Tank-cleaning contractors empty oil storage tanks of the sludge that settles on the floor. Today people do this with shovels and hoses, in flammable vapour. They need a tracked sludge extraction crawler: a remotely driven machine that goes in through the manhole, loosens and gathers the sludge, and feeds it to a vacuum truck outside. The operator stands at the manhole and steers by video. The machine drags its own supply lines up to 20 m, and must come out by its tether if it fails.

Tank floors have weld seams, pads and sloping sumps. Steel debris lies in the sludge, so nothing may strike sparks. Crews hose the machine down, lift it by crane and repair it in ordinary workshops.

| Target or limit | Value |
|---|---|
| Yearly volume | 30 |
| Access, ready to work | round manhole, 600 mm |
| Length | 1,250 mm at most |
| Mass | 180 kg at most |
| Travel speed | at least 10 m/min |
| Slope, with 300 N of hose drag | 30° |
| Obstacle to cross | 100 mm |
| Sludge extracted | 5 m³/h at 0.9 bar vacuum |
| Suction hose connection | G1 1/2 internal thread |
| Film left behind | 10 mm at most, over at least 250 mm of width |
| Deep sludge gathered | over at least 350 mm of width |
| Recovery pull on the tether | 1,600 N |
| Crane lift | with 10 kg of clinging sludge, slings at 30°, twice the weight |
| Electricity inside the tank | 24 V at most |
| Atmosphere | zone 1, vented tank |
| Sealing and temperature | IP68, −10 to 50 °C |
| Works cost | 45,000 euros at most |

**Design reasoning**

**1. What the tank asks of the drive**

At 160 kg on a 30° slope, the tracks must pull 160 × 9.81 × sin 30° + 300 = 1,085 N. Grip is the harder limit: 1,085 N over a normal force of 1,359 N needs a friction coefficient of 0.80. I take 1.2 kN as the most the tracks can push on level floor, and size the scraper and head for it.

**2. Oil carries the power, and the pump stays outside**

The augers need about 100 N·m at 90 rpm, or 940 W, and the tracks about 220 W. At 24 V that is nearly 50 A through 20 m of tether, into three flameproof motors. Hydraulic motors need no flameproof housings. A pack outside the tank supplies 140 bar and 20 L/min, which keeps its mass off the crawler. In frost it warms its oil, because cold oil would lose too much pressure in the hoses. Only the camera and its lamps use electricity.

**3. Fitting a geared motor into a narrow track**

Tracks and augers use 40 cm³ orbital motors of one size, rated 45 N·m; only their port faces differ. Directly on a sprocket of 96.8 mm pitch radius, two would pull 2 × 45 / 0.0968 = 930 N, which is too little. A planetary stage with an 18-tooth sun and a 78-tooth ring gives 4.33:1. At the rated 150 N·m per track the pair pulls 3,100 N.

The motor is 118 mm long, so most of it sits inside a hollow spindle. The two motors stand tail to tail, 2 mm apart. The planets turn on fixed pins and the ring turns the hub, on two 32914 taper bearings, one each side of the sprocket's middle plane. At 19.7 rpm the crawler makes 12 m/min and each motor takes 40 × 4.33 × 19.7 = 3.4 L/min.

Counterbalance valves hold the machine on a slope. Valves and motors leak slightly, so it creeps. That stays open: the creep on 30° must be measured, and the buyer asked whether a parked machine may creep at all. If not, the hubs need friction brakes.

**4. Belt and frame**

Each belt has 46 links of 32 mm and a 432 mm wheelbase. A grease ram moves the idler through 30 mm, so the belt can be slackened and levered off. Idlers, rollers, sprockets, the augers' drums and flights, and the hood over them with its cheeks and arms are phosphor bronze, because they meet steel debris. The frame is stainless 316. Spindles, hubs and ring gears are painted 42CrMo4, and the other gears are hardened 16MnCr5.

Four lifting eyes are welded into the side plates, the front pair 349 mm ahead of the rear one. With sludge on board, the centre of mass lies an estimated 120 mm behind the front eyes. Were they 100 mm further back, only 20 mm would remain, and a laden machine could tip. At twice the laden weight, with slings at 30°, each front eye bears 170 × 9.81 × 2 × 229 / 349 / 2 / cos 30° = 1.3 kN. I size it for 1.8 kN. That would bring 7.94 mm plate near 200 MPa, with little reserve in 316, so the eyes are 12.7 mm thick: 200 × 7.94 / 12.7 = 125 MPa. A spreader keeps the slings off the belts.

**5. Bringing sludge to one mouth**

A plain plough would rely on track push in sticky sludge. An auger of one hand would deliver to the side, where a nozzle would cost width in the manhole. Two augers of opposite hand deliver to the middle.

They are 212 mm across, on 122 mm drums with 58 mm pitch. At 90 rpm they sweep π × (106² − 61²) × 58 mm³ per turn each, about 14.8 m³/h together, so 5 m³/h needs them one third full.

The auger drive also sits in the middle. An end case would leave an unswept strip at the edge; a central case 38 mm wide stands in front of the suction mouth. Gears of 19, 39 and 48 teeth give 2.53:1, and the motor takes 9.1 L/min.

The augers drag debris along their hood, where stainless could strike sparks, so the hood is 3 mm bronze. A jam at 160 N·m pushes it with 160 / 0.106 = 1.5 kN. At the outer edge, 102 mm beyond the cheek, that puts 154 N·m on the curved plate. Its section modulus is about 3,300 mm³, which gives 47 MPa; soft phosphor bronze bears about 130 MPa.

Behind the augers, a scraper with forward-swept wings gathers deep sludge over 421 mm. Its rubber lips stop 37 mm above the floor, so they don't clean to the plate.

**6. A suction line that carries the head**

The pipe is 60.3 × 2 mm and never moves with the head, so there is no flexing suction joint. It ends in a rubber sleeve 8 mm off the floor, which folds over seams. The narrowest bore is 40 mm, in the spigot: 5 m³/h passes at 1.1 m/s.

Two lugs on the duct carry the tilt pivot. A 20/10 mm cylinder lifts by pulling: 236 mm² × 14 MPa = 3.3 kN. Its lever is 107 mm with the head down and 102 mm with it up, giving at least 335 N·m. Head, augers and sludge, taken as 35 kg at 132 mm, need about 45 N·m.

The stroke ends at 0° and 20°, so on a flat floor the flights stay 5 mm above it and the cylinder can't drive them into it. Raised, they clear it by 52 mm. A dual pilot check valve holds the head if a tether hose is cut.

**7. Passing the manhole with the camera on**

The scraper lips reach ±210 mm at 37 mm height. The folded camera arm's top is at 412 mm. Both fit within a circle of 494 mm. With the mast fully raised the machine would need just over 600 mm, so the mast folds onto a stop and the camera sets in holes 12° apart. Both are set by hand before entry. With the camera aimed just ahead of the augers, the machine needs about 556 mm.

The camera housing is built flameproof, with threads of at least 8 mm and five turns and a 10 mm glass, cemented and backed by a circlip.

**8. Making thirty a year within the cost**

Patterns and dies would be spread over very few pieces. The shapes are therefore mostly ones that laser, lathe and mill make from stock:

- Plates, lugs, cheeks and blades: laser-cut, then bent, rolled or drilled. They locate on tenons, dowels or jigs.
- Rails, cross members and manifold: sawn flat bar, milled and drilled.
- Gear case: milled from plate, with gear seats and pivot finished in one set-up.
- Spindles, hubs, wheels and flanges: turned. Both spindle bearing seats are cut in one chucking.
- Sun, planet and auger gears: hobbed, hardened, with ground bores or faces where they run. Ring gears: turned and broached.
- Lips, gaskets and pads: laser-cut sheet.
- Bought: belts, motors, valves, bearings, seals, cylinder, grease tensioners, couplers, gland and camera module.

**9. Hoses and cable**

Eight hydraulic lines end in flat-face couplers at the tail. The large ones stand in rows 48 mm apart, which leaves 20 mm for fingers between 28 mm sleeves. Auger and cylinder hoses run under the pipe, through a clip on the scraper beam, and hang in a bow to the head. The tether's grip is shackled to its own lug, so no coupler takes the pull. One armoured cable runs along the mast.

**10. Assembly and service**

1. Bolt a spindle to each inner plate, the motor into the spindle and the valve to the motor; add the hub, sun, ring gear, planets and cap.
2. Fit tensioner, idler, rollers and slide. Work the belt on from the side, then close with side plate and rail.
3. Join both track modules with the dowelled cross members, then add the scraper and lay the hoses, before the pipe covers them.
4. Bolt the two welded parts of the suction line together, lower it and screw it down; hang manifold and check valve below its rear deck.
5. Pin on the head and cylinder, then clamp on the mast and camera.
6. Connect the hoses, flush, bleed the cylinder at its hose ends, and pressure test.

Belts change from the side. A track motor needs its whole module off, the price of the tail-to-tail layout.

**11. Check against the brief**

| Target | Verdict |
|---|---|
| 30 a year | not shown: the parts made in-house need no dedicated casting or moulding tools, but a supplier must confirm a mould for the belts |
| Manhole 600 mm | met: about 556 mm with the camera set for work, 494 mm with it folded, the flexible aerial bent aside |
| Length | met: 1,097 mm, belt tail to flights, and 1,103 mm at most as the head rises, against 1,250 mm |
| Mass | met: about 160 kg of the 180 kg allowed |
| Speed | met: 12 m/min, where 10 are asked |
| Slope 30° | missed: drive force suffices, but even 1.2 kN on level floor means a grip of 1,200 / 1,570 = 0.76, and oily plate may not give 0.80 grip. A winch outside must help by the tether, which serves only slopes that rise toward the manhole |
| Obstacle 100 mm | missed: rigid parts clear only 52 mm with the head raised. Head, duct end and scraper must all lift past 100 mm, on a hinged carrier with a flexible suction joint, and the counterbalance valves, 55 mm up between the tracks, need a higher place; manhole fit and mass must then be checked anew |
| 5 m³/h at 0.9 bar | to be tested with thick sludge |
| G1 1/2 hose | met: internal thread in the hose socket |
| Film | to be tested: gaps are 5 mm under flights and 8 mm at the nozzle's back edge, over 282 mm |
| Deep sludge | met: 421 mm for a least width of 350 mm |
| Recovery 1,600 N | strength to be tested by a proof pull. Missed on a 30° slope at 0.80 grip: the valves lock the tracks, so it takes 785 + 1,087 = 1,872 N. The motors need a bypass that frees them, or the buyer must allow a stronger pull, and the tether lug be proved for it |
| Crane lift | to be tested by a proof lift on the four eyes |
| 24 V | met: camera and lamps run on 24 V |
| Zone 1 | missed: stainless parts such as the scraper can still strike debris. Those near the floor must be made of bronze or faced with it, and the strength of the scraper worked out again. The camera housing still needs its type test |
| IP68, −10 to 50 °C | to be tested |
| Works cost | not costed; three like motors, stock shapes and laser-cut plate serve it, but parts and labour must be priced against 45,000 euros before release |

The weak spots:

- **Wing tips.** They are estimated near 200 MPa at their worst load, with little reserve in 316 and none in soft bronze. They need thicker plate or longer gussets, then proof loading.
- **Flights.** They are 3 mm thick, and a hard lump can bend them even though relief valves limit the torque. Their bending under a jam must be worked out, and the plate thickened if it yields.

To the buyer: the model that follows has neither the bronze parts near the floor nor the higher lift over obstacles yet. Both hold up its release. Would a 30° climb toward the manhole only, with the winch helping, be enough for you? May a parked machine creep? The track motors have no bypass yet either: must they get one, or may the tether pull about 1.9 kN on such a slope?

design.py (build123d, millimetres) builds the pieces and their assembly, and ends with product, the parts list, where each made piece names the folder of its shop programs. Its other words: bodies: what moves as one, the first standing still; joins: how the copies of a body hold; joints: a tree, each at 0 in the pose drawn; stops: copies that meet at the end of a range; loops: pins that close a linkage; couples: gears, screws, belts and cables; rolls: how it runs on the floor; cables: drawn only; order: each copy with the way it comes from, and how far; show: about six seconds of the product at work; along: threaded on before the wire is fixed; yearly: how many are made in a year; spec: the ratings, loads, sizes and flows of such a product; drives: what moves each axis; tools: tool points with their payload; tolerances: datums, sizes and fits that matter, by piece. Part 1 of 4:

FILE: design.py
"""Tracked sludge extraction crawler: two hydraulic tracks, a rigid suction pipe, a tilting auger head and a camera."""

from functools import cache
from math import acos, atan2, cos, degrees, hypot, pi, radians, sin, sqrt, tan

from build123d import *

# x runs forward from the sprocket axis, y to the left, z up. A name that ends in _Y is a distance from the centre plane.

# ---------------------------------------------------------------- stock and standards
T3, T5, T6, T8, T10, T13, T16, T25, T32, T51 = 3.04, 4.76, 6.35, 7.94, 9.53, 12.7, 15.88, 25.4, 31.75, 50.8  # plate gauges
PITCH = {3: 0.5, 4: 0.7, 5: 0.8, 6: 1, 8: 1.25, 10: 1.5, 16: 2}
TAP_DRILL = {3: 2.5, 4: 3.3, 5: 4.2, 6: 5, 8: 6.8, 10: 8.5, 16: 14}
CLEAR = {3: 3.2, 4: 4.5, 5: 5.5, 6: 6.6, 8: 9, 10: 11, 16: 17}
HEAD_ROOM = {6: 10.5, 8: 14.5}  # counterbores
SUNK = 2.24  # head of ISO 10642, in diameters
EDGE = 0.5  # lead-in on turned corners
SLIP = 0.04  # play of a pilot or pin, off the shaft
PRESS, LIGHT_PRESS = 0.03, 0.01  # interference in the seat of a taper bearing, seal or bush, and of a ball or needle bearing
DOWEL_OVER, DOWEL_PLAY = 0.012, 0.1  # m6 in a reamed hole; the hole of the piece that is set down over it
PIN_UNDER, NEEDLES_OVER = 0.01, 0.02  # a g6 pin, and the F6 bore under a bearing's needles
PAPER, SQUEEZED = 0.5, 0.8  # gasket paper; what is left of a rubber seal's thickness once it is fitted
CORD, CORD_ROOM = 1.5, 2.1  # the small O-rings, and the width of their grooves
CORD_STEP = 2 * SQUEEZED * CORD  # their grooves' depth, on the diameter
REAM_STOCK = 0.3  # on the diameter
M8_TAP, M10_TAP = 18, 18  # depth of blind threads in the frame
POINT = 0.3  # length of a drill's point, in diameters
SIDES = (-1, 1)  # right, left


def polar(r, angle, about=(0, 0)):
    return (about[0] + r * cos(radians(angle)), about[1] + r * sin(radians(angle)))


def circle_of(r, count, start=0):
    return [polar(r, start + 360 * k / count) for k in range(count)]


def along(origin, angle, a, b=0):
    """The point a ahead of origin in the direction angle, and b to the left of that line."""
    return polar(b, angle + 90, polar(a, angle, origin))


def steps(start, *runs, bore=False, edge=EDGE):
    """The (radius, z) outline of a stepped shaft or bore, from runs of (diameter, z at its end), with chamfered corners."""
    way, line, z0 = (1 if bore else -1), [], start
    for k, (d, z1) in enumerate(runs):
        proud = [not 0 <= n < len(runs) or way * (runs[n][0] - d) > 2 * edge for n in (k - 1, k + 1)]
        line += [(d / 2 + way * edge, z0), (d / 2, z0 + edge)] if proud[0] and edge else [(d / 2, z0)]
        line += [(d / 2, z1 - edge), (d / 2 + way * edge, z1)] if proud[1] and edge else [(d / 2, z1)]
        z0 = z1
    return line


# ---------------------------------------------------------------- belt
AXLE_Z = 124
BELT_PITCH, BELT_LINKS, SPROCKET_TEETH = 32, 46, 19
WHEELBASE = (BELT_LINKS - SPROCKET_TEETH) * BELT_PITCH / 2
PITCH_R = SPROCKET_TEETH * BELT_PITCH / (2 * pi)
BELT_W, BELT_IN, BELT_OUT, FIRST_LUG = 100, 95, 114, -4
LUG_ROW, LUG_W, LUG_FOOT, LUG_TOP = 30, 27, 16, 10
WINDOW_W, WINDOW_IN, WINDOW_OUT = 20, 20, 13
HORN_ROW, HORN_W, HORN_H, HORN_FOOT, HORN_TIP = 16.5, 10, 8, 12, 6  # guide horns

# ---------------------------------------------------------------- track frame; places are (x, height above the axle)
PLATE_R, INNER_Y, OUTER_Y = 91, 50, 147
ROOM_IN, ROOM_OUT = INNER_Y + T16, OUTER_Y - T10
ROOM, TRACK_Y = ROOM_OUT - ROOM_IN, (ROOM_IN + ROOM_OUT) / 2
POST_D, POSTS = 20, [(150, 48), (297, 48), (115, -31), (308, -34)]  # clear of the belt's horns; their screws lie above and below the rails
POST = steps(0, (POST_D, ROOM))
SOCKET_DEPTH, AXLE_PLAY, AXLE_PILOT = 6, 0.3, 11  # the axles' ends lie in the side plate, and the rollers' pilots in the inner plate
# No eye bolt this small is rated for a lift across its shank, so the rings are cut from plate and welded in, in the plane of the pull and inside the guide rollers' reach
EYES, RING_EYE_D, RING_EYE_T, RING_EYE_HOLE, RING_EYE_ROUND, RING_EYE_BLEND = [(143, -24), (492, -24)], 28, T13, 15, 2, 3
TENON_W, TENON_PLAY = 18, 0.3  # the ring's tenon goes through the side plate, is welded on both faces and dressed flush inside
GUIDES = [(x, -38) for x in (111.5, 293.5, 454.5)]
GUIDE_W, GUIDE_H, GUIDE_BASE, GUIDE_REACH, GUIDE_FORK, GUIDE_GAP, GUIDE_CORNER = 20, 62, 4, 26, 32, 17, 4
GUIDE_SCREWS = [(x, y) for x in (-4.7, 4.7) for y in (-25.5, 25.5)]
GUIDE_AXIS, GUIDE_PIN, GUIDE_ROLLER_W = 18, 6, 16.4
GUIDE_ROLLER = steps(0, (26, GUIDE_ROLLER_W)), steps(0, (GUIDE_PIN + 0.5, GUIDE_ROLLER_W), bore=True)

# ---------------------------------------------------------------- idlers, rollers, tensioner
WHEEL_W, END_PLAY = 55, 0.3
GUARD_SINK, GUARD_LAP, GUARD_GAP = 2, 3, 0.6  # each lip seal lies sunk behind the flange of its sleeve, whose narrow gap keeps grit off the lip
IDLER_BEARING, IDLER_SEAL = (25, 52, 15), (32, 55, 7)  # 6205
ROLLER_BEARING, ROLLER_SEAL = (15, 35, 11), (20, 38, 7)  # 6202
ROLLER_D, ROLLER_Y, AXLE_WASHER = 60, TRACK_Y - END_PLAY, (8.4, 23, 4)  # the axle's screw draws its inner sleeve against the inner plate
ROLLERS = [(140 + 69 * k, ROLLER_D / 2 - BELT_IN) for k in range(3)]
IDLER_HOLE, IDLER_HOLES = 38, circle_of(56, 6)
SEAL_IN = WHEEL_W / 2 - GUARD_SINK - IDLER_SEAL[2]
BEARING_OUT = SEAL_IN - 1
TAKE_UP = (-22, 8)
FORK_GAP, FORK_H, FORK_HEAD_H, FORK_BACK = 57.15, 38, T32, 154
BLOCK_X, BLOCK_H, BLOCK_SCREWS, TENSION_M = 174, 82, (-31, 31), 16
TENSIONER_X, TENSIONER_D, TENSIONER_L, TENSIONER_FLOOR, TENSIONER_STUD, RAM_D, RAM_STUD = BLOCK_X + T25 / 2, 32, 67, 8, 48, 20, 20
RAM_L = WHEELBASE - FORK_BACK - TENSIONER_X
NIPPLE_AT, NIPPLE_DROP, NIPPLE_REACH = 11, 35, 71  # the grease valve points inward and down, through the inner plate
NIPPLE_SLOT = ((TENSIONER_X + NIPPLE_AT, -32), 30, 14)
SLIDE_X, SLIDE_L, SLIDE_W, SLIDE_H, SLIDE_RAMP, SLIDE_POST, SLIDE_SEAT, SLIDE_SINK = WHEELBASE / 2, 180, 18, 15, 5, 20, 5, 12.5
BLOCK_L, BLOCK_BORE, SLIDE_POST_L = 60, TENSION_M + 0.5, 50
SLIDE_POSTS = [(SLIDE_X + x, BELT_IN - SLIDE_H - SLIDE_POST / 2) for x in (-40, 40)]


GROOVE_DEPTH, WHEEL_GROOVES = HORN_H + 1, [(y - HORN_W / 2 - 1.5, y + HORN_W / 2 + 1.5) for y in (-HORN_ROW, HORN_ROW)]
BLOCK_HOLES = [(BLOCK_X, z) for z in BLOCK_SCREWS]


def wheel(d, bearing, seal):
    """Three treads, with grooves for the belt's horns between them, and in each end a seat for a bearing, a seal and its guard."""
    half, seat = WHEEL_W / 2, BEARING_OUT - bearing[2]
    ends = [(bearing[1] - LIGHT_PRESS, seat, SEAL_IN), (seal[1] - PRESS, SEAL_IN, half - GUARD_SINK), (seal[1] + GUARD_LAP, half - GUARD_SINK, half)]
    return (steps(-half, *[run for start, end in WHEEL_GROOVES for run in ((d, start), (d - 2 * GROOVE_DEPTH, end))], (d, half)),
            steps(-half, *[(bore, -start) for bore, start, _ in ends[::-1]], (bearing[1] - 5, seat), *[(bore, end) for bore, _, end in ends], bore=True, edge=0.3))


def tube(outside, inside, length):
    return steps(0, (outside, length)), steps(0, (inside, length), bore=True, edge=0.3)


def seal_land(seal, shaft, face, length):
    """A hardened sleeve for a lip seal to run on, with a guard flange that dips into the housing's face; an O-ring in its first end shuts the gap round the shaft."""
    return (steps(0, (seal[0], face - GUARD_SINK + GUARD_GAP), (seal[1] + GUARD_LAP - 2 * GUARD_GAP, length)),
            steps(0, (shaft + CORD_STEP, CORD_ROOM), (shaft + 0.1, length), bore=True, edge=0.3))


IDLER, ROLLER = wheel(2 * BELT_IN, IDLER_BEARING, IDLER_SEAL), wheel(ROLLER_D, ROLLER_BEARING, ROLLER_SEAL)
IDLER_SLEEVE = seal_land(IDLER_SEAL, IDLER_BEARING[0], WHEEL_W / 2 - BEARING_OUT, FORK_GAP / 2 - BEARING_OUT - END_PLAY)
ROLLER_SLEEVE = seal_land(ROLLER_SEAL, ROLLER_BEARING[0], WHEEL_W / 2 - BEARING_OUT, ROLLER_Y - ROOM_IN - BEARING_OUT)
IDLER_AXLE = steps(INNER_Y + 0.5, (IDLER_BEARING[0], ROOM_OUT + SOCKET_DEPTH - 0.5), edge=1)
IDLER_SPACER = tube(IDLER_SEAL[0], IDLER_BEARING[0] + 0.2, 2 * (BEARING_OUT - IDLER_BEARING[2]))
ROLLER_COLLAR = BEARING_OUT - ROLLER_BEARING[2]
ROLLER_AXLE = steps(ROOM_IN - AXLE_PILOT - ROLLER_Y, (ROLLER_BEARING[0] - SLIP, ROOM_IN - ROLLER_Y), (ROLLER_BEARING[0], -ROLLER_COLLAR), (ROLLER_SEAL[0], ROLLER_COLLAR),
                    (ROLLER_BEARING[0], ROOM_OUT + SOCKET_DEPTH - 1 - ROLLER_Y))

# ---------------------------------------------------------------- oil ports to ISO 9974: thread, pitch, stud, hexagon, spot face, bore
LARGE_PORT, SMALL_PORT, PORT_SINK = (14, 1.5, 12, 19, 23, 7), (10, 1, 8, 14, 17, 4), 1
FITTING_L, AUGER_FITTING_L, UNION_L = 22, 40, 36

# ---------------------------------------------------------------- orbital motor, 40 cm3, of the OMM class; its z = 0 is the mounting face
MOTOR_D, MOTOR_L, MOTOR_SPIGOT, MOTOR_SCREWS = 60, 118, 31.5, circle_of(22.5, 3, 60)
MOTOR_SHAFT, MOTOR_REACH, MOTOR_NECK, MOTOR_KEY = 16, 28, 10, (5, 10.3)  # DIN 6885 keyway: width, reach from the axis
PAD_X, PAD_W, PAD_L, TRACK_PAD_TURN, AUGER_PAD_TURN = 32, 52, 25, 180, 15  # the auger's hoses leave toward the head's pivot, so they need little slack
PORT_Z, AUGER_PORT_GAP = -98.5, 32
COUPLER_ROWS = 48  # 20 of finger room above and below each coupler's sleeve of 28
VALVE_TOP, VALVE_H, VALVE_W, VALVE_T, VALVE_SEAT, VALVE_UNIONS = 26, 87, 26, 40, 34, (0, COUPLER_ROWS)  # measured downward from the motor's axis
VALVE_PORT_GAP, VALVE_SCREW_GAP, VALVE_TAP, VALVE_PASSAGE, VALVE_O_RING = 14, 36, 13, 5, (6, CORD)

# ---------------------------------------------------------------- planetary hub; z of its pieces is the distance from the centre plane
HUB_MODULE, SUN_TEETH, PLANET_TEETH, BACKLASH = 1, 18, 30, 0.08
RING_TEETH = SUN_TEETH + 2 * PLANET_TEETH
PLANETS = circle_of(HUB_MODULE * (SUN_TEETH + PLANET_TEETH) / 2, 3)
GEARS_IN, GEARS_OUT, THRUST_PLAY = 152.5, 167.5, 0.5
PLANET_NEEDLES, PLANET_PIN_L = (10, 17, 12), 35  # NK 10/12
HUB_BEARING, HUB_BEARINGS_Y, HUB_SEAL = (70, 100, 20, 16), (78, 102), (80, 105, 7.5)  # 32914
FLANGE_Y, HUB_IN, NUT_Y, HUB_OUT, RING_FLANGE_Y, RING_TEETH_Y, SEAM_Y = 40, 66.7, 128, 126, 133, 143.5, 152
MOTOR_Y, CAP_Y = MOTOR_L + 1, 174
CUP_END, CONE_END = HUB_BEARINGS_Y[1] + HUB_BEARING[3], HUB_BEARINGS_Y[1] + HUB_BEARING[2]
RING_PILOT, RING_PILOT_Y, CAGE_D = 106, CUP_END + 0.5, 98  # the ring gear is centred in the hub, round the outer bearing's cage
SPINDLE_PILOT, PILOT_END, HUB_SEAL_Y = 80, 66, HUB_IN + GUARD_SINK
HUB_D, HUB_SEAT, HUB_FLANGE_T, BARREL_D, CAP_D = 132, HUB_BEARING[1] - PRESS, 10, 104, 100
NUT_THREAD, NUT_D, NUT_L = (65, 2), 85, 14  # KMK 13
CAP_THREAD = (90, 1.5)
NOSE_Y, CAP_FLOOR = GEARS_IN - THRUST_PLAY, GEARS_OUT + THRUST_PLAY
SPROCKET_Y = TRACK_Y - T16 / 2
RING_SCREW_R, RING_DOWEL, RING_DOWEL_IN = 59.5, (5, 16), 10
SPINDLE_SCREWS, SPROCKET_SCREWS, RING_SCREWS, RING_DOWELS = circle_of(54, 8, 22.5), circle_of(75, 8), circle_of(RING_SCREW_R, 8), circle_of(RING_SCREW_R, 2, 22.5)
MOTOR_SCREW_Y = MOTOR_Y + 25
PLANET_PIN_IN, RING_TAP = PLANET_PIN_L - (GEARS_OUT - NOSE_Y), 11
HUB_O_RING, CAP_O_RING = (RING_PILOT, CORD), (92, CORD)
# Reliefs: diameter, from, to.
NUT_RELIEF, RING_RELIEF, CAP_RELIEF = (62, NUT_Y - 2, NUT_Y + 2), (87.6, SEAM_Y + 2, SEAM_Y + 5), (CAP_THREAD[0] + 0.6, CAP_FLOOR - 3, CAP_FLOOR)
SPINDLE = (steps(FLANGE_Y, (HUB_D, INNER_Y), (SPINDLE_PILOT - SLIP, PILOT_END), (HUB_BEARING[0], NUT_RELIEF[1]), (NUT_RELIEF[0], NUT_RELIEF[2]), (NUT_THREAD[0], NOSE_Y)),
           steps(FLANGE_Y, (MOTOR_D + 2, MOTOR_Y + PAPER), (MOTOR_SPIGOT + SLIP, NOSE_Y), bore=True))
HUB = (steps(HUB_IN, (HUB_D, SPROCKET_Y - HUB_FLANGE_T), (166, SPROCKET_Y), (HUB_D - 0.2, HUB_OUT)),
       steps(HUB_IN, (HUB_SEAL[1] + GUARD_LAP, HUB_SEAL_Y), (HUB_SEAL[1] - PRESS, HUB_SEAL_Y + HUB_SEAL[2]), (HUB_SEAT, HUB_BEARINGS_Y[0] + HUB_BEARING[2]), (94, HUB_BEARINGS_Y[1]),
             (HUB_SEAT, CUP_END), (RING_PILOT, HUB_OUT - CORD_ROOM), (RING_PILOT + CORD_STEP, HUB_OUT), bore=True, edge=0.3))
NUT_SPACER = tube(HUB_SEAL[0], HUB_BEARING[0] + 0.1, NUT_Y - CONE_END)
HUB_SLEEVE = seal_land(HUB_SEAL, HUB_BEARING[0], HUB_BEARINGS_Y[0] - HUB_IN, HUB_BEARINGS_Y[0] - PILOT_END)
RING = (steps(RING_PILOT_Y, (RING_PILOT - SLIP, HUB_OUT), (HUB_D, RING_FLANGE_Y), (BARREL_D, SEAM_Y), (CAP_O_RING[0], RING_RELIEF[1]), (RING_RELIEF[0], RING_RELIEF[2]), (CAP_THREAD[0], GEARS_OUT - 2), (86, GEARS_OUT), edge=0.3),
        steps(RING_PILOT_Y, (CAGE_D, CONE_END + 1), (NUT_D + 3, RING_TEETH_Y), (HUB_MODULE * (RING_TEETH - 2), GEARS_OUT), bore=True, edge=0))
CAP_RIM, CAP_PANEL = 1.5, 92
CAP = (steps(SEAM_Y, (CAP_D, CAP_Y - 2.5))[:-2] + [(CAP_D / 2, CAP_Y - 0.6 - CAP_RIM), (CAP_D / 2 - CAP_RIM, CAP_Y - 0.6), (CAP_PANEL / 2, CAP_Y - 0.6), (CAP_PANEL / 2, CAP_Y)],
       steps(SEAM_Y, (CAP_O_RING[0] + CORD_STEP, SEAM_Y + CORD_ROOM), bore=True)[:2]
       + steps(SEAM_Y, (CAP_O_RING[0] + CORD_STEP, SEAM_Y + CORD_ROOM), (CAP_THREAD[0], CAP_RELIEF[1]), (CAP_RELIEF[0], CAP_FLOOR), bore=True, edge=0)[1:])
PLUGS, PLUG_THREAD, PLUG_HEAD, PLUG_FACE, PLUG_SINK = [polar(34, -90 + 60 * k) for k in (-1, 1)], (10, 1), 20, 21.5, 2  # low-head oil plugs, M10 x 1
# The sun floats in the teeth of a coupling on the motor's shaft, so that the three planets share the load; keyway and teeth run out into a relief.
COUPLING_Y, COUPLING_D, COUPLING_FIT, MOTOR_FIT = MOTOR_Y + MOTOR_NECK, 28, MOTOR_SHAFT - LIGHT_PRESS, MOTOR_SHAFT + 0.02
SUN_Y, SUN_BORE = MOTOR_Y + MOTOR_REACH + THRUST_PLAY, 6  # its bore takes the hobbing arbor
COUPLING_RELIEF = (21.4, SUN_Y - 3, SUN_Y)
COUPLING = (steps(COUPLING_Y, (COUPLING_D, NOSE_Y)),
            [(COUPLING_FIT / 2 + EDGE, COUPLING_Y), *steps(COUPLING_Y + EDGE, (COUPLING_FIT, COUPLING_RELIEF[1]), (COUPLING_RELIEF[0], SUN_Y), (COUPLING_FIT, NOSE_Y), bore=True, edge=0)])
SUN = steps(SUN_Y, (HUB_MODULE * (SUN_TEETH + 2), GEARS_OUT), edge=0.3), steps(SUN_Y, (SUN_BORE, GEARS_OUT), bore=True, edge=0.3)
PLANET_SHOULDER = (GEARS_IN + GEARS_OUT - PLANET_NEEDLES[2]) / 2
PLANET = (steps(GEARS_IN, (HUB_MODULE * (PLANET_TEETH + 2), GEARS_OUT), edge=0),
          steps(GEARS_IN, (PLANET_NEEDLES[0] + 3, PLANET_SHOULDER), (PLANET_NEEDLES[1] - LIGHT_PRESS, GEARS_OUT), bore=True))
TOOTH_TIP_R, TOOTH_FOOT, TOOTH_TIP, TOOTH_FILLET = 107, 12, 6, 4.2  # sprocket
SPROCKET_BORE = steps(0, (HUB_D, T16), bore=True)

# ---------------------------------------------------------------- centre frame
RAIL_W, RAIL_H, RAIL_Z, RAIL_FROM, RAIL_TO = 25, 40, 122, 68, 590
RAIL_Y, RAIL_TOP = INNER_Y - RAIL_W / 2, RAIL_Z + RAIL_H / 2
FRAME_Y, RAIL_NOSE = 47, 495  # what stands beside a belt's edge keeps 4.7 from it, as the belt floats 2.7; the rails are thinned ahead of the inner plates
RAIL_RELIEF = INNER_Y - FRAME_Y
BOND_X, BOND_H, BOND_STUD = 561, 20, 7  # an earthing post on the right rail, for the site's bonding clamp
RAIL_SCREWS, RAIL_END_GAP = (215, 280, 345, 480), 22
RAIL_DOWELS, RAIL_DOWEL, CROSS_DOWEL = (150, 464), (8, 32), (6, 16)  # two in each inner plate, and one under each foot of a cross member
CROSS_H, CROSS_X, CROSS_SCREW_GAP, CROSS_SEAT, LUG_SCREW_Y = 56, (RAIL_FROM + T51 / 2, 392, 525), 32, 46, 35.5
RAIL_HOLES, RAIL_TAPS = [(x, RAIL_Z - AXLE_Z) for x in RAIL_SCREWS], [(x + s * CROSS_SCREW_GAP / 2, 0) for x in CROSS_X for s in SIDES]
RAIL_PINS, REAR_H = [(x, RAIL_Z - AXLE_Z) for x in RAIL_DOWELS], 68
DECK_Z, REAR_DECK_Z = RAIL_TOP + CROSS_H, RAIL_TOP + REAR_H
CROSS_SCREWS = [(x * CROSS_SCREW_GAP / 2, y * RAIL_Y) for x in SIDES for y in SIDES]
CROSS_W, LUG_TAP, PIPE_WAY = 2 * FRAME_Y, 16, 62
HOSE_WAY, REAR_WEB = (56, 30), 16  # the hoses pass over the rear member's web, and under the other two
# Under the deck behind the saddle hangs the tilt's pilot check valve, and under that the manifold, which brings the augers' couplers back to those of the tracks
DECK_BACK, DECK_W, PORT_Y, CHECK_L, CHECK_W, CHECK_H, CHECK_PLUG = 2, 66, 19, 40, 64, 25, (17, 5)
MANIFOLD_X, MANIFOLD_SCREWS, MANIFOLD_TAP = DECK_BACK + CHECK_L / 2, [(s * 13, 0) for s in SIDES], 16
MANIFOLD_W, MANIFOLD_H, MANIFOLD_PASSAGE, MANIFOLD_ENDS = 65, 25, 8, {-1: -PAD_X - VALVE_T - MANIFOLD_X, 1: CHECK_L / 2}

# ---------------------------------------------------------------- suction line; side-view places are (x, z)
PIPE_D, PIPE_WALL, PIPE_Z, PIPE_FROM, PIPE_TO = 60.3, 2, 213, 168, 601.5
PIPE_R, PIPE_BORE = PIPE_D / 2, PIPE_D - 2 * PIPE_WALL
RISE, FALL, OUTLET_Z, ELBOW_R = 45, 55, 274, 51
ELBOW_CORNER, ELBOW_LEG = (PIPE_FROM - (OUTLET_Z - PIPE_Z) / tan(radians(RISE)), OUTLET_Z), ELBOW_R * tan(radians(RISE / 2))
RISER_L = (OUTLET_Z - PIPE_Z) / sin(radians(RISE)) - ELBOW_LEG
SOCKET_L, SOCKET_THREAD = 14, (47.8, 25.4 / 11)  # G1 1/2 for a cam coupling
SOCKET_X = ELBOW_CORNER[0] - ELBOW_LEG - SOCKET_L
HOSE_SOCKET = steps(0, (PIPE_D, SOCKET_L)), steps(0, (SOCKET_THREAD[0], SOCKET_L), bore=True, edge=0)
SADDLE_X, SADDLE_W, SADDLE_CORNER = SOCKET_X + 3, 72, 4
SOCKET_AT, SOCKET_M, STUD_AT = (23, 14), (16, 1.5), (-23, 14)  # camera socket and ground stud on the saddle, above its foot
TETHER_LUG, TETHER_EYE, TETHER_EYE_D = (32, 24), (-20, 12), 10  # behind the saddle, for the shackle of the tether's grip
PIPE_LUG_L, PIPE_LUG_EYE = 70, 13
PIPE_LUG_IN = sqrt(PIPE_R**2 - (PIPE_Z - DECK_Z - T6) ** 2) + 0.1
TAB_X, TAB_Y, TAB_W, TAB_TOP, TAB_CORNER, TAB_SLOT, TAB_SLOTS = (399, 510), 17, 30, 268, 6, (22, 5), (7, 17)
TAB_FOOT = PIPE_Z + sqrt(PIPE_R**2 - TAB_Y**2)
KNEE = (PIPE_TO, PIPE_Z)  # places on the duct are measured from here, down its axis and forward of it
JOINT_AT, GASKET_T, FLANGE_D, FLANGE_T, FLANGE_BOLTS, SET_BACK = 30.5, 1.5, 112, 12, circle_of(45, 8, 22.5), 3
GASKET_GAP = SQUEEZED * GASKET_T
PIPE_FLANGE = steps(0, (FLANGE_D, FLANGE_T), edge=1), steps(0, (PIPE_D + 0.3, FLANGE_T), bore=True)
# The duct ends in a rubber sleeve, which folds back over seams and is open toward the augers; the steel stays 52 above the floor, as high as the raised flights
DUCT_TO, NOZZLE_FROM, SPIGOT_L, NOZZLE_D, NOZZLE_WALL, NOZZLE_Z, NOZZLE_MITRE = 150, 153, 25, 60, 8, 8, 10
NOZZLE_TO = (PIPE_Z - NOZZLE_Z - NOZZLE_D / 2 * cos(radians(FALL))) / sin(radians(FALL)) + NOZZLE_D / 2 * tan(radians(NOZZLE_MITRE))
SPIGOT_D, SPIGOT_BORE, SPIGOT_BEAD, NOZZLE_BAND = NOZZLE_D - 2 * NOZZLE_WALL + 1, 40, (1, 5), (NOZZLE_D - 1, 12)  # the sleeve is stretched, and squeezed by its clamp, 1 mm each
SPIGOT_NECK = (NOZZLE_FROM - DUCT_TO, NOZZLE_FROM - DUCT_TO + SPIGOT_L - SPIGOT_BEAD[1])
SPIGOT = (steps(0, (PIPE_D, SPIGOT_NECK[0]), (SPIGOT_D, SPIGOT_NECK[1]), (SPIGOT_D + SPIGOT_BEAD[0], SPIGOT_NECK[0] + SPIGOT_L)),
          steps(0, (SPIGOT_BORE, SPIGOT_NECK[0] + SPIGOT_L), bore=True))
BASE_FROM, BASE_TO, BASE_OUT, BASE_W, DUCT_SADDLES, DUCT_SADDLE_W, DUCT_SADDLE_IN = 68, 142, 40, 70, (70, 133), 66, 15

# ---------------------------------------------------------------- head tilt
PIVOT, ANCHOR, CRANK = (735, 150), (690, 247), (816, 293)
TILT = (0, 20)  # the cylinder's two ends of stroke; at the lower one the flights stay 5 above the floor
LUG_Y, LUG_TOP_R, LUG_PIVOT_R, LUG_WAIST, LUG_HEEL = 34.5, 13, 16, (713, 208), (685, 214)
CHEEK_Y, CHEEK_TOP_R, CHEEK_FOOT, ARM_R, ARM_FOOT, ARM_DIP = 36.2, 12, (84, 113), 15, (141, 174), (760, 169)
PIVOT_D, BUSH_D, PIN_D, EYE_BUSH_D, EYE_W, EYE_D, SPACER_D = 16, 18, 12, 14, 12, 21, 17
HEAD_PIN_L, ANCHOR_PIN_L, EYE_PLAY = 2 * (CHEEK_Y + T8 + END_PLAY), 2 * (LUG_Y + END_PLAY), 1  # the caps seat on the pins' ends
PIVOT_PIN, CRANK_PIN, ANCHOR_PIN = (steps(-n / 2, (d - SLIP, n / 2), edge=1) for d, n in ((PIVOT_D, HEAD_PIN_L), (PIN_D, HEAD_PIN_L), (PIN_D, ANCHOR_PIN_L)))
CRANK_SPACER, ANCHOR_SPACER = (tube(SPACER_D, PIN_D + 0.1, y - EYE_W / 2 - EYE_PLAY) for y in (CHEEK_Y, LUG_Y - T8))
PIN_CAP_T = 4.5
PIN_CAP = steps(0, (20, PIN_CAP_T))
BARREL = (25, 16, 85)  # outside, from and to, measured from the anchor pin
CYLINDER_BORE, ROD_D, CYLINDER_PORTS, TILT_PORT_R, TILT_PORT_TURN = 20, 10, (24, 72), 24, 260  # a port at each end, on the left
PISTON_ROOM, END_ROOM = (BARREL[1] + 5, BARREL[2] - 10), (16, 2)  # each port opens into a recess that the piston can't cover
CYLINDER_L, CYLINDER_ANGLE = hypot(CRANK[0] - ANCHOR[0], CRANK[1] - ANCHOR[1]), degrees(atan2(CRANK[1] - ANCHOR[1], CRANK[0] - ANCHOR[0]))

# ---------------------------------------------------------------- gear case; its places are (up the case, behind it) from the auger's axis
AUGER, CASE_ANGLE, CASE_Y = (867, 111), 131, (T32 + T6) / 2
COVER_IN = CASE_Y - T10
CASE_FACE = COVER_IN - PAPER
AUGER_MODULE, WHEEL_TEETH, MIDDLE_TEETH, PINION_TEETH, FACE_W, FLOOR_Y = 2, 48, 39, 19, 15, 8.5
MIDDLE_AT = AUGER_MODULE * (WHEEL_TEETH + MIDDLE_TEETH) / 2
MOTOR_AT = MIDDLE_AT + AUGER_MODULE * (MIDDLE_TEETH + PINION_TEETH) / 2
CASE_R, CASE_TOP, CASE_TOP_W, CASE_CORNER, CASE_FILLET, EAR_R, PIVOT_EAR_R = 61, 177, 68, 20, 8, 11, 14
CASE_EARS, CASE_NOSE, CASE_THROAT = [(114, -70), (137, -62)], polar(106, -50), polar(104, -20)  # the ears take the cylinder's pull from the cheeks
CASE_PIVOT = along((0, 0), -CASE_ANGLE, PIVOT[0] - AUGER[0], PIVOT[1] - AUGER[1])
COVER_SCREWS = [(a, s * b) for a, b in ((164, 20), (125, 29.5), (52, 45), polar(55.5, 88), polar(55.5, 148)) for s in SIDES]
CASE_DOWEL, CASE_PLUGS, PLUG_Y = ((-55.5, 0), 4, 12), (-5, 5), 1
MOTOR_TURN, MOTOR_SINK, COVER_TAP, DOWEL_OUT, PIN_TAP, SHAFT_TAP = 60, 6.2, 11, 3.5, 14, 12  # the motor on the left face, and the threads
CASE_MOTOR_SCREWS = [along((MOTOR_AT, 0), MOTOR_TURN, *p) for p in MOTOR_SCREWS]
MIDDLE_NEEDLES, MIDDLE_PIN_L, MIDDLE_PIN_Y = (16, 24, 16), 32, 15.5  # NK 16/16
COVER_DOWEL_HOLE, COVER_PIN_HOLE = (CASE_DOWEL[1] + DOWEL_PLAY, DOWEL_OUT + 0.5), (MIDDLE_NEEDLES[0] + 0.02, MIDDLE_PIN_L - MIDDLE_PIN_Y - COVER_IN + 0.5)
PINION_BEARING = (25, 37, 7)  # 6805 in the cover, which takes 70 % of the tooth force off the motor's shaft
PINION_SEAT, PINION_RELIEF = (PINION_BEARING[1] + 0.02, PINION_BEARING[2]), (33, PINION_BEARING[2] + 0.5)
AUGER_BEARING, AUGER_BEARING_Y, AUGER_SEAL, SLEEVE_TO = (30, 55, 17, 13), 22, (38, 58, 10), 59  # 32006 behind a lip seal
SHIM, CAGE_ROOM = (30, 36, 0.5), 4  # chosen so that the clamped bearings keep 0.03 of end float; shim and wheel stay inside the bearing's cage
HOUSING_SPIGOT, HOUSING_FLANGE_T, HOUSING_TO, HOUSING_SCREWS, HOUSING_TAP = 62, 7, 54, circle_of(39.5, 4, 45), 6.2  # the screws' holes are blind
AUGER_SEAL_Y, SEAL_LEAD = HOUSING_TO - GUARD_SINK - AUGER_SEAL[2], 1
HOUSING_O_RING, HOUSING_GROOVE = (HOUSING_SPIGOT - 2 * CORD, CORD), (HOUSING_SPIGOT - CORD_STEP, CASE_Y - 2 - CORD_ROOM, CASE_Y - 2)
HOUSING = (steps(CASE_Y - 6, (HOUSING_SPIGOT - SLIP, HOUSING_GROOVE[1]), (HOUSING_GROOVE[0], HOUSING_GROOVE[2]), (HOUSING_SPIGOT - SLIP, CASE_Y), (90, CASE_Y + HOUSING_FLANGE_T), (68, HOUSING_TO), edge=0.3),
           steps(CASE_Y - 6, (49, AUGER_BEARING_Y), (AUGER_BEARING[1] - PRESS, AUGER_SEAL_Y), (AUGER_SEAL[1] - PRESS, HOUSING_TO - GUARD_SINK), (AUGER_SEAL[1] + GUARD_LAP, HOUSING_TO), bore=True, edge=0.3))
GEAR_FRONT, GEAR_BACK = 0.4 - FLOOR_Y, COVER_IN - 0.4  # hubs run against the floor and the cover
SHAFT_D, SHAFT_KEY, KEY_H, WHEEL_KEY_L, HUB_KEY_L, HUB_KEY_Y = AUGER_BEARING[0], (8, 18.3), 7, 32, 50, 95  # DIN 6885 keys
KEY_FLOOR = SHAFT_D / 2 - 4


def teeth_between(teeth, hub, end):
    """The runs of a gear's blank: its hub, the rim that takes the teeth, and the hub again."""
    return (hub, -FACE_W / 2), (AUGER_MODULE * (teeth + 2), FACE_W / 2), (hub, end)


WHEEL_END, MIDDLE_SHOULDER = AUGER_BEARING_Y - SHIM[2], GEAR_BACK - MIDDLE_NEEDLES[2]
JOURNAL_D, JOURNAL_END = PINION_BEARING[0] + LIGHT_PRESS, COVER_IN + PINION_BEARING[2] - 0.3
AUGER_WHEEL = (steps(-WHEEL_END, (SHIM[1], CAGE_ROOM - WHEEL_END), *teeth_between(WHEEL_TEETH, 44, WHEEL_END - CAGE_ROOM), (SHIM[1], WHEEL_END), edge=0),
               steps(-WHEEL_END, (SHAFT_D + 0.02, WHEEL_END), bore=True))
MIDDLE_GEAR = (steps(GEAR_FRONT, *teeth_between(MIDDLE_TEETH, 34, GEAR_BACK), edge=0),
               steps(GEAR_FRONT, (MIDDLE_NEEDLES[0] + 4, MIDDLE_SHOULDER), (MIDDLE_NEEDLES[1] - LIGHT_PRESS, GEAR_BACK), bore=True, edge=0.3))
PINION = (steps(GEAR_FRONT, *teeth_between(PINION_TEETH, 28, COVER_IN), (JOURNAL_D, JOURNAL_END - EDGE), edge=0) + [(JOURNAL_D / 2 - EDGE, JOURNAL_END)],
          steps(GEAR_FRONT, (MOTOR_FIT, JOURNAL_END), bore=True))
CHEEK_GAP = CHEEK_Y - CASE_Y
CHEEK_SPACER, CHEEK_BOSS = tube(16, CLEAR[8], CHEEK_GAP), steps(0, (16, CHEEK_GAP))  # two screws tie the left cheek to bosses on the right one

# ---------------------------------------------------------------- augers and hood; z of the turned pieces is the distance from the centre plane
DRUM_D, DRUM_IN, DRUM_OUT, WEB_Y, WEB_D = 122, 21, 142, 120, 115
DISC_Y, DISC_HOLE, DISC_BOLTS, HUB_PILOT, HUB_END = WEB_Y + T10, 36, circle_of(31, 4), 44, 129  # web and hub inside the drum
AUGER_TURN, AUGER_FLANGE_T, SHAFT_CAP_T, CAP_SCREWS = 22, 12, 7, circle_of(8.5, 2, 90)
DRUM = steps(DRUM_IN, (DRUM_D, DRUM_OUT)), steps(DRUM_IN, (WEB_D - 2, WEB_Y), (WEB_D, DRUM_OUT), bore=True)
AUGER_HUB = steps(SLEEVE_TO, (50, WEB_Y - AUGER_FLANGE_T), (84, WEB_Y), (HUB_PILOT - 0.3, HUB_END)), steps(SLEEVE_TO, (SHAFT_D + 0.02, HUB_END), bore=True)
SLEEVE_FROM = AUGER_BEARING_Y + AUGER_BEARING[2]
AUGER_SLEEVE = seal_land(AUGER_SEAL, SHAFT_D, HOUSING_TO - SLEEVE_FROM, SLEEVE_TO - SLEEVE_FROM)
SHAFT_END = HUB_END - 0.5
AUGER_SHAFT = steps(-SHAFT_END, (SHAFT_D, SHAFT_END), edge=1)
SHAFT_CAP = steps(0, (DISC_HOLE - 1, SHAFT_CAP_T))
FLIGHT_R, FLIGHT_PITCH, FLIGHT_Y, FLIGHT_START, FLIGHT_TURNS, FLIGHT_GAP = 106, 58, 141, 204, 2, 0.15
HOOD_R, HOOD_FROM, HOOD_TO, HOOD_IN, HOOD_OUT, HOOD_CORNER, HOOD_NOTCH = 109, 82, 183, 0.25, 146, 8, (96, 160)  # notch for the gear case
# The hood is two halves, which go on from the sides and meet in the middle
HOOD_NOTCH_Y, FLIGHT_IN = CASE_Y + 0.6, DRUM_D / 2 + 0.15
JET_Y, JET_AT, JET_ANGLE, JET_D, JET_WALL, JET_L, JET_HOLE = (65, 110), 95, 73, 12, 2, 14, 6  # open stubs for the site's flushing hoses
VENT_Y, VENT_AT, VENT_D = 87, 100, 4  # in the left half only

# ---------------------------------------------------------------- scraper; its places are (y, z)
BEAM_W, BEAM_FROM, BEAM_TO, BEAM_DIP, BEAM_DIP_W = 204, 97, 152, 137, 56
CLIP_Y, CLIP_TURN, CLIP_D, CLIP_OUT, CLIP_W, CLIP_T, CLIP_TAP = 48, 50, 32, 24, 12, 1.6, 11  # a clip on the beam holds the head's hoses off the belt and the blade
BEAM_T, BLADE_T = T13, T6  # heavy plate, so that a wing's tip bears the tracks' whole push of 1.2 kN at 200 MPa
BLADE_X, BLADE_FROM, BLADE_TO, BLADE_IN, CENTRE_W = RAIL_TO + BEAM_T, 56, 152, 48, 54
SIDE_SCREWS = [(84, 143), (75, 143), (84, 119), (75, 119), (63, 127), (54, 127), (63, 104), (54, 104)]
CENTRE_SCREWS = [(s * y, z) for s in SIDES for y in (11, 20) for z in (104, 130)]
WING_Y, WING_SWEEP, WING_L, WING_TIP, BEND_R = 103, 35, 114, 92, 10
LIP_T, LIP_FROM, CLAMP_Z, CLAMP_H, CLAMP_ROWS, WING_LIP_L, WING_CLAMP_AT = 3, 37, 71, 30, 16, 118, 58
LIP_GAP, LIP_SCREW, LIP_HOLE = 0.9 * LIP_T, 3, 3.6
CLAMP_SCREWS = [(22 * k, s * CLAMP_ROWS / 2) for k in (-1, 0, 1) for s in SIDES]
WING_CLAMP_L, WING_SCREWS = 104, [(44 * k, s * CLAMP_ROWS / 2) for k in (-1, 0, 1) for s in SIDES]
SIDE_CLAMP_Y = BLADE_IN + CENTRE_W / 2
GUSSET_Z, GUSSET_BLADE, GUSSET_WING, GUSSET_TOE = 109, 20, 74, 3

# ---------------------------------------------------------------- camera arm
MAST_HINGE, BAR_SLOPE, BAR_H, BAR_TIP, BAR_CORNER, BAR_HOLES = (683, 280), 16.7, 18, 30, 5, (-78, -24, 19)
MAST_ANGLE, MAST_L, MAST_H, MAST_TAIL, MAST_RANGE = 42, 166, 16, 48, (-2, 26)
INDEX = along(MAST_HINGE, MAST_ANGLE, MAST_L)
INDEX_BACK, INDEX_FRONT, INDEX_W, INDEX_CORNER, INDEX_NOTCH, INDEX_BOLTS, MAST_END = 51, 15, 47, 7, (5, 20), [(-43, -16), (-43, 16)], 29
INDEX_R, INDEX_STEP, INDEX_COUNT, INDEX_SET, INDEX_LOBE = 20.5, 12, 16, -18, 2.5
INDEX_RANGE, INDEX_PIN, INDEX_PIN_L, INDEX_SPRING = (-75, 127), 3, 25, (5.3, 11, 1.2)  # the pin goes through both plates and the link
INDEX_HOLES = [polar(INDEX_R, 180 + INDEX_STEP * (k - (INDEX_COUNT - 1) / 2)) for k in range(INDEX_COUNT)]
LINK_H, LINK_TAIL, LINK_L, MOUNT = 15, 25, 39, (14, 25, 30)
MAST_SPACER_L = FRAME_Y - T6 - T13 / 2
BAR_HOLE, MAST_HOLE, INDEX_HOLE, LOCK_WASHER = 5, 8.3, 5.1, (8.7, 13.5, 2)
MAST_SPACER = tube(16, MAST_HOLE, MAST_SPACER_L)
MAST_NUT = steps(0, (16, MAST_SPACER_L))
STOP_D = 10  # the folded mast's tail meets a bar, which keeps the camera above the raised head
STOP_AT = polar(-(MAST_H + STOP_D) / 2 / sin(radians(MAST_ANGLE + MAST_RANGE[0] - BAR_SLOPE)), BAR_SLOPE)
MAST_STOP = steps(1 - FRAME_Y, (BAR_HOLE - 0.1, T6 - FRAME_Y), (STOP_D, FRAME_Y - T6), (BAR_HOLE - 0.1, FRAME_Y - 1))

# ---------------------------------------------------------------- camera; z = 0 is the face with the window
CAMERA_D, CAMERA_H, NECK_D, NECK_H, NECK_BLEND, CAMERA_FLAT = 80, 77, 24, 31, 3, 37.9
# Flameproof to IEC 60079-1: every thread through the wall holds five turns and 8 mm, the glass is cemented over 10 mm, and 3 mm stay under the blind holes.
WINDOW_THREAD, APERTURE, RING_LIP, GLASS_D, GLASS_T, CEMENT, CAMERA_ROOF = (72, 1.5), 54, 6, 60, 10, 0.2, 66
RING_T, WINDOW_O_RING = RING_LIP + GLASS_T, (67, CORD)
WINDOW_RELIEF = (WINDOW_THREAD[0] + 0.6, RING_T - 3, RING_T)
# A circlip DIN 472 in the ring's nose, bedded in the cement, backs the glass against a blow from outside; the nose seats in the housing
CIRCLIP_T, CIRCLIP_BACK, CIRCLIP_END, CIRCLIP_LUG, CIRCLIP_HOLE, CIRCLIP_GAP = 2, 5.4, 3, 7.3, 2.5, 12
CIRCLIP_D, CIRCLIP_ROOM, CIRCLIP_Z, RING_NOSE, NOSE_PLAY = 63, 2.15, RING_T + 0.5, RING_T + 4.5, 0.4
CIRCLIP_GROOVE = (CIRCLIP_Z + CIRCLIP_T - CIRCLIP_ROOM, CIRCLIP_Z + CIRCLIP_T)
# A black foam boot between board and glass keeps the LEDs, and their images in both faces of the glass, out of the lens.
BOARD_D, BOARD_T, BOARD_GAP, PAD_T, ROOM_D, LENS_D, LENS_GAP, BOOT_D, BOOT_HOLE, BOOT_T = 62, 1.6, 5.8, 1, 48, 14, 1.5, 29, 13, 8
LENS_HOLE, BOARD_POSTS, BOARD_Z = LENS_D + 1, circle_of(27.5, 3, 60), RING_T + BOARD_GAP + BOARD_T
LEDGE_Z = BOARD_Z + SQUEEZED * PAD_T  # the board's heat goes through a pad into this ledge, and the module's through its flange into the roof
CAMERA = (steps(0, (CAMERA_D, CAMERA_H), (NECK_D, CAMERA_H + NECK_H), edge=1),
          steps(0, (WINDOW_THREAD[0], WINDOW_RELIEF[1]), (WINDOW_RELIEF[0], RING_T), (WINDOW_O_RING[0] + NOSE_PLAY, RING_NOSE), (BOARD_D + 1, LEDGE_Z), (ROOM_D, CAMERA_ROOF), bore=True, edge=0))
GLASS_SEAT = GLASS_D + 2 * CEMENT
WINDOW_RING = (steps(0, (WINDOW_THREAD[0], RING_T - SQUEEZED * CORD), (WINDOW_O_RING[0], RING_NOSE), edge=0.3),
               steps(0, (APERTURE, RING_LIP), (GLASS_SEAT, RING_NOSE), bore=True, edge=0.3))
RING_PIN_HOLES, RING_PIN = circle_of(31, 2), (3, 2)
GLAND_Z, GLAND_TURN, GLAND_SEAT, GLAND_THREAD, GLAND_STUD, GLAND_FACE = 52, 120, 38.5, (12, 1.5), 12, 20
AERIAL_M, AERIAL_STUD, AERIAL_TAP, AERIAL_HEAD, AERIAL_SEAT, COAX_WAY = 10, 12, 14, (16, 2), (17, 3.5), 5
SEALING_WASHER = {5: (5.7, 9, 1), 10: (10.7, 16, 1.5)}
FLAT_H, LEDGE_TAP, ROOF_TAP, PLUG_Y_BOARD, PLUG_H = MOUNT[2] + 6, 8, 6, 19, 6
MODULE, MODULE_FLANGE, MODULE_SCREWS = (26, 24, 41), (40, 24, 3), circle_of(16.5, 2)
AERIAL, WHIP_D = ((0, 0), (-1.5, 50), (-8, 98)), 1.8


# ================================================================ sketches and cutters that many pieces use
def half_section(outside, inside=()):
    """Half the cut through a turned piece. A bore that stops short of the far end is blind."""
    first, last = outside[0][1], outside[-1][1]
    back = list(inside)[::-1] if inside and inside[-1][1] >= last else [(0, last), (0, inside[-1][1] if inside else first), *list(inside)[::-1]]
    with BuildSketch(Plane.XZ) as cut:
        Polygon(*outside, *back, align=None)
    return cut.sketch


def ring_section(inside, outside, width, start=0):
    return half_section(steps(start, (outside, start + width), edge=0), steps(start, (inside, start + width), edge=0))

@cache
def blind_hole(d, depth, pilot=None, deeper=0, point=POINT):
    """A drilled hole, down from z = 0, with the drill's point; with a pilot it is a tapped one."""
    r = (pilot or d) / 2
    side = [(d / 2, -depth), (r, -depth)] * bool(pilot) + [(r, -depth - deeper), (0, -depth - deeper - 2 * point * r)]
    with BuildPart() as hole:
        with BuildSketch(Plane.XZ):
            Polygon((0, 0), (d / 2, 0), *side, align=None)
        revolve(axis=Axis.Z)
    return hole.part


def tapped(m, depth, point=POINT):
    return blind_hole(m, depth, TAP_DRILL[m], 2 * PITCH[m], point)


def reamed(d, depth):
    return blind_hole(d, depth, round(d - REAM_STOCK, 1), 1)


@cache
def seat(d, depth, through=False, edge=EDGE):
    """A bore, down from z = 0, with a lead-in at its mouth, or at both ends."""
    outline = steps(-depth, (d, 0), bore=True, edge=edge)
    with BuildPart() as hole:
        revolve(half_section(outline if through else [(d / 2, -depth), *outline[2:]]), Axis.Z)
    return hole.part


def port_depth(port):
    return port[2] + 1.5 * port[1]


def tapped_port(port):
    return blind_hole(port[0], PORT_SINK + port_depth(port), port[0] - port[1], 2 * port[1])


def facing(origin, normal):
    return Location(Plane(origin, z_dir=normal))


def at_height(points, z, flip=False):
    return [Location((*p, z), (180 * flip, 0, 0)) for p in points]


def flank(module, teeth, thickness, low, high):
    """An involute as (radius, half angle of the tooth), from radius low to high."""
    pitch = module * teeth / 2
    base, involute = pitch * cos(radians(20)), lambda a: tan(a) - a
    start = max(low, base)
    radii = [start + (high - start) * (k / 4) ** 1.5 for k in range(5)]
    curve = [(r, degrees(thickness / (2 * pitch) + involute(radians(20)) - involute(acos(min(base / r, 1))))) for r in radii]
    return [(low, curve[0][1])] * (low < base) + curve


def gear_outline(module, teeth, inner=False):
    """Spur teeth of 20 degrees with a tooth on x; for an inner gear the hole, with a gap on x."""
    pitch = module * teeth / 2
    low, high = (pitch - module, pitch + 1.25 * module) if inner else (pitch - 1.25 * module, pitch + module)
    side = flank(module, teeth, module * pi / 2 + (BACKLASH if inner else -BACKLASH), low, high)
    with BuildSketch() as outline:
        with BuildLine():
            for k in range(teeth):
                up, down = ([polar(r, 360 * k / teeth + way * a) for r, a in side] for way in (-1, 1))
                for points in (up, down):
                    if len(points) > 5:
                        Line(*points[:2])
                    ThreePointArc(points[-5], points[-4], points[-3])
                    ThreePointArc(points[-3], points[-2], points[-1])
                RadiusArc(up[-1], down[-1], -high)
                RadiusArc(down[0], polar(low, 360 * (k + 1) / teeth - side[0][1]), -low)
        make_face()
    return outline.sketch


def keyway(size):
    with BuildSketch() as way:
        Rectangle(size[1], size[0], align=(Align.MIN, Align.CENTER))
    return way.sketch


def tangent(point, centre, r, way):
    """Where a line from point touches the circle, on its anticlockwise (1) or clockwise (-1) side."""
    dx, dy = point[0] - centre[0], point[1] - centre[1]
    return polar(r, degrees(atan2(dy, dx) + way * acos(r / hypot(dx, dy))), centre)


def near(vertices, *points):
    return [vertices.sort_by_distance((*p, 0))[0] for p in points]


def belt_station(s):
    """The place s along the belt's pitch line, from above the sprocket: x along the belt, z outward, the origin on the wheels' centre line."""
    s %= BELT_LINKS * BELT_PITCH
    half = BELT_LINKS * BELT_PITCH / 2
    lower, s = divmod(s, half)
    run, turn = min(s, WHEELBASE), degrees(max(s - WHEELBASE, 0) / PITCH_R)
    return Location((WHEELBASE - run if lower else run, 0, 0), (0, turn + 180 * lower, 0))


# ================================================================ track modules
@cache
def make_belt():
    lugs = [belt_station(FIRST_LUG + BELT_PITCH * k) for k in range(BELT_LINKS)]
    windows = [belt_station(FIRST_LUG + BELT_PITCH * (k + 0.5)) for k in range(BELT_LINKS)]

    def blocks(foot, tip, z0, z1, width, rows):
        with BuildPart() as block:
            with BuildSketch(*[Plane.XZ.offset(y) for y in rows]):
                Polygon((-foot / 2, z0), (foot / 2, z0), (tip / 2, z1), (-tip / 2, z1), align=None)
            extrude(amount=width / 2, both=True)
        return block.part

    with BuildPart() as belt:
        with BuildSketch(Plane.XZ):
            with Locations((WHEELBASE / 2, 0)):
                SlotCenterToCenter(WHEELBASE, 2 * BELT_OUT)
                SlotCenterToCenter(WHEELBASE, 2 * BELT_IN, mode=Mode.SUBTRACT)
        extrude(amount=BELT_W / 2, both=True)
        with Locations(*lugs):
            add(blocks(LUG_FOOT, LUG_TOP, BELT_OUT - 1, AXLE_Z, LUG_W, (-LUG_ROW, LUG_ROW)))
            add(blocks(HORN_FOOT, HORN_TIP, BELT_IN + 1, BELT_IN - HORN_H, HORN_W, (-HORN_ROW, HORN_ROW)))
        with Locations(*windows):
            add(blocks(WINDOW_IN, WINDOW_OUT, BELT_IN - 1, BELT_OUT + 1, WINDOW_W, (0,)), mode=Mode.SUBTRACT)
    return belt.part


def track_outline(length, hole):
    with BuildSketch() as outline:
        with Locations((length / 2, 0)):
            SlotCenterToCenter(length, 2 * PLATE_R)
        Circle(hole / 2, mode=Mode.SUBTRACT)
    return outline.sketch


def take_up_slot():
    with BuildSketch() as slot:
        with Locations((WHEELBASE + sum(TAKE_UP) / 2, 0)):
            SlotCenterToCenter(TAKE_UP[1] - TAKE_UP[0] - AXLE_PLAY, IDLER_BEARING[0] + AXLE_PLAY)
    return slot.sketch


@cache
def make_inner_plate():
    with BuildPart() as plate:
        extrude(track_outline(WHEELBASE + TAKE_UP[0], SPINDLE_PILOT), T16)  # its nose lies with the slackened idler, so that the belt lifts off
        extrude(take_up_slot(), T16, mode=Mode.SUBTRACT)
        with BuildSketch():
            with Locations(NIPPLE_SLOT[0]):
                SlotOverall(*NIPPLE_SLOT[1:], rotation=90)
        extrude(amount=T16, mode=Mode.SUBTRACT)
        with Locations(*SPINDLE_SCREWS, *RAIL_HOLES):
            Hole(10 / 2)
        with Locations(*POSTS, *BLOCK_HOLES):
            Hole(CLEAR[10] / 2)
        with Locations(*SLIDE_POSTS):
            Hole(CLEAR[8] / 2)
        for d, points in ((SPINDLE_PILOT, [(0, 0)]), (ROLLER_BEARING[0], ROLLERS), (RAIL_DOWEL[0], RAIL_PINS)):
            with Locations(*at_height(points, T16)):
                add(seat(d, T16, through=True), mode=Mode.SUBTRACT)
    return plate.part


@cache
def make_right_side_plate():
    with BuildPart() as plate:
        extrude(track_outline(WHEELBASE, BARREL_D + 2), T10)
        extrude(take_up_slot(), SOCKET_DEPTH, mode=Mode.SUBTRACT)
        chamfer(plate.faces().sort_by(Axis.Z)[0].inner_wires().sort_by(Axis.X)[-1].edges(), EDGE)
        with Locations(*at_height(ROLLERS, 0, flip=True)):
            add(seat(ROLLER_BEARING[0] + AXLE_PLAY, SOCKET_DEPTH), mode=Mode.SUBTRACT)
        with BuildSketch():
            with Locations(*EYES):
                RectangleRounded(RING_EYE_T + TENON_PLAY, TENON_W + TENON_PLAY, RING_EYE_ROUND)
        extrude(amount=T10, mode=Mode.SUBTRACT)
        with Locations(*GUIDES):
            with Locations(*GUIDE_SCREWS):
                Hole(4 / 2)
    return plate.part


@cache
def make_left_side_plate():
    with BuildPart() as plate:
        mirror(make_right_side_plate(), Plane.XY)
    return plate.part


def eye_outline():
    """Own x runs outward from the side plate's face."""
    with BuildSketch() as outline:
        with Locations((-T10, 0)):
            Rectangle(T10 + RING_EYE_D / 2, TENON_W, align=(Align.MIN, Align.CENTER))
        with Locations((RING_EYE_D / 2, 0)):
            Circle(RING_EYE_D / 2)
            Circle(RING_EYE_HOLE / 2, mode=Mode.SUBTRACT)
        fillet(near(outline.vertices(), *[(0, s * TENON_W / 2) for s in SIDES]), RING_EYE_BLEND)
    return outline.sketch


@cache
def make_lifting_eye():
    with BuildPart() as eye:
        extrude(eye_outline(), RING_EYE_T)
        fillet([edge for edge in eye.edges().filter_by(Plane.XY) if edge.center().X > 1 - T10], RING_EYE_ROUND)
    return eye.part


@cache
def make_plate_post():
    with BuildPart() as post:
        revolve(half_section(POST), Axis.Z)
        with Locations(Rot(180, 0, 0)):
            add(tapped(10, M10_TAP), mode=Mode.SUBTRACT)
    return post.part


def guide_foot():
    with BuildSketch() as foot:
        RectangleRounded(GUIDE_W, GUIDE_H, 2)
    return foot.sketch


@cache
def make_guide_bracket():
    with BuildPart() as bracket:
        with BuildSketch():
            add(guide_foot())
        extrude(amount=GUIDE_BASE)
        with BuildSketch(Plane.XZ) as fork:
            Rectangle(GUIDE_W, GUIDE_REACH, align=(Align.CENTER, Align.MIN))
            fillet(fork.vertices().group_by(Axis.Y)[-1], GUIDE_CORNER)
        extrude(amount=GUIDE_FORK / 2, both=True)
        with Locations((0, 0, GUIDE_BASE)):
            Box(GUIDE_W, GUIDE_GAP, GUIDE_REACH, align=(Align.CENTER, Align.CENTER, Align.MIN), mode=Mode.SUBTRACT)
        with Locations(facing((0, 0, GUIDE_AXIS), (0, 1, 0))):
            Hole(GUIDE_PIN / 2)
        with Locations(*at_height(GUIDE_SCREWS, GUIDE_BASE)):
            CounterSinkHole(CLEAR[4] / 2, SUNK * 4 / 2, GUIDE_BASE, 90)
    return bracket.part


def plain_turned(outside, inside=()):
    with BuildPart() as piece:
        revolve(half_section(outside, inside), Axis.Z)
    return piece.part


@cache
def make_guide_roller():
    return plain_turned(*GUIDE_ROLLER)


@cache
def make_idler():
    with BuildPart() as idler:
        revolve(half_section(*IDLER), Axis.Z)
        with Locations(*IDLER_HOLES):
            Hole(IDLER_HOLE / 2)
    return idler.part


@cache
def make_idler_axle():
    return plain_turned(IDLER_AXLE)


@cache
def make_idler_sleeve():
    return plain_turned(*IDLER_SLEEVE)


@cache
def make_idler_spacer():
    return plain_turned(*IDLER_SPACER)


@cache
def make_track_roller():
    return plain_turned(*ROLLER)


@cache
def make_roller_axle():
    with BuildPart() as axle:
        revolve(half_section(ROLLER_AXLE), Axis.Z)
        with Locations(Location((0, 0, ROLLER_AXLE[0][1]), (180, 0, 0))):
            add(tapped(8, M8_TAP), mode=Mode.SUBTRACT)
    return axle.part


@cache
def make_roller_sleeve():
    return plain_turned(*ROLLER_SLEEVE)


@cache
def make_fork_arm():
    with BuildPart() as arm:
        with BuildSketch():
            Rectangle(FORK_BACK - 6, FORK_H, align=(Align.MAX, Align.CENTER))
            Circle(FORK_H / 2)
            Circle((IDLER_BEARING[0] + AXLE_PLAY) / 2, mode=Mode.SUBTRACT)
        extrude(amount=T6)
    return arm.part
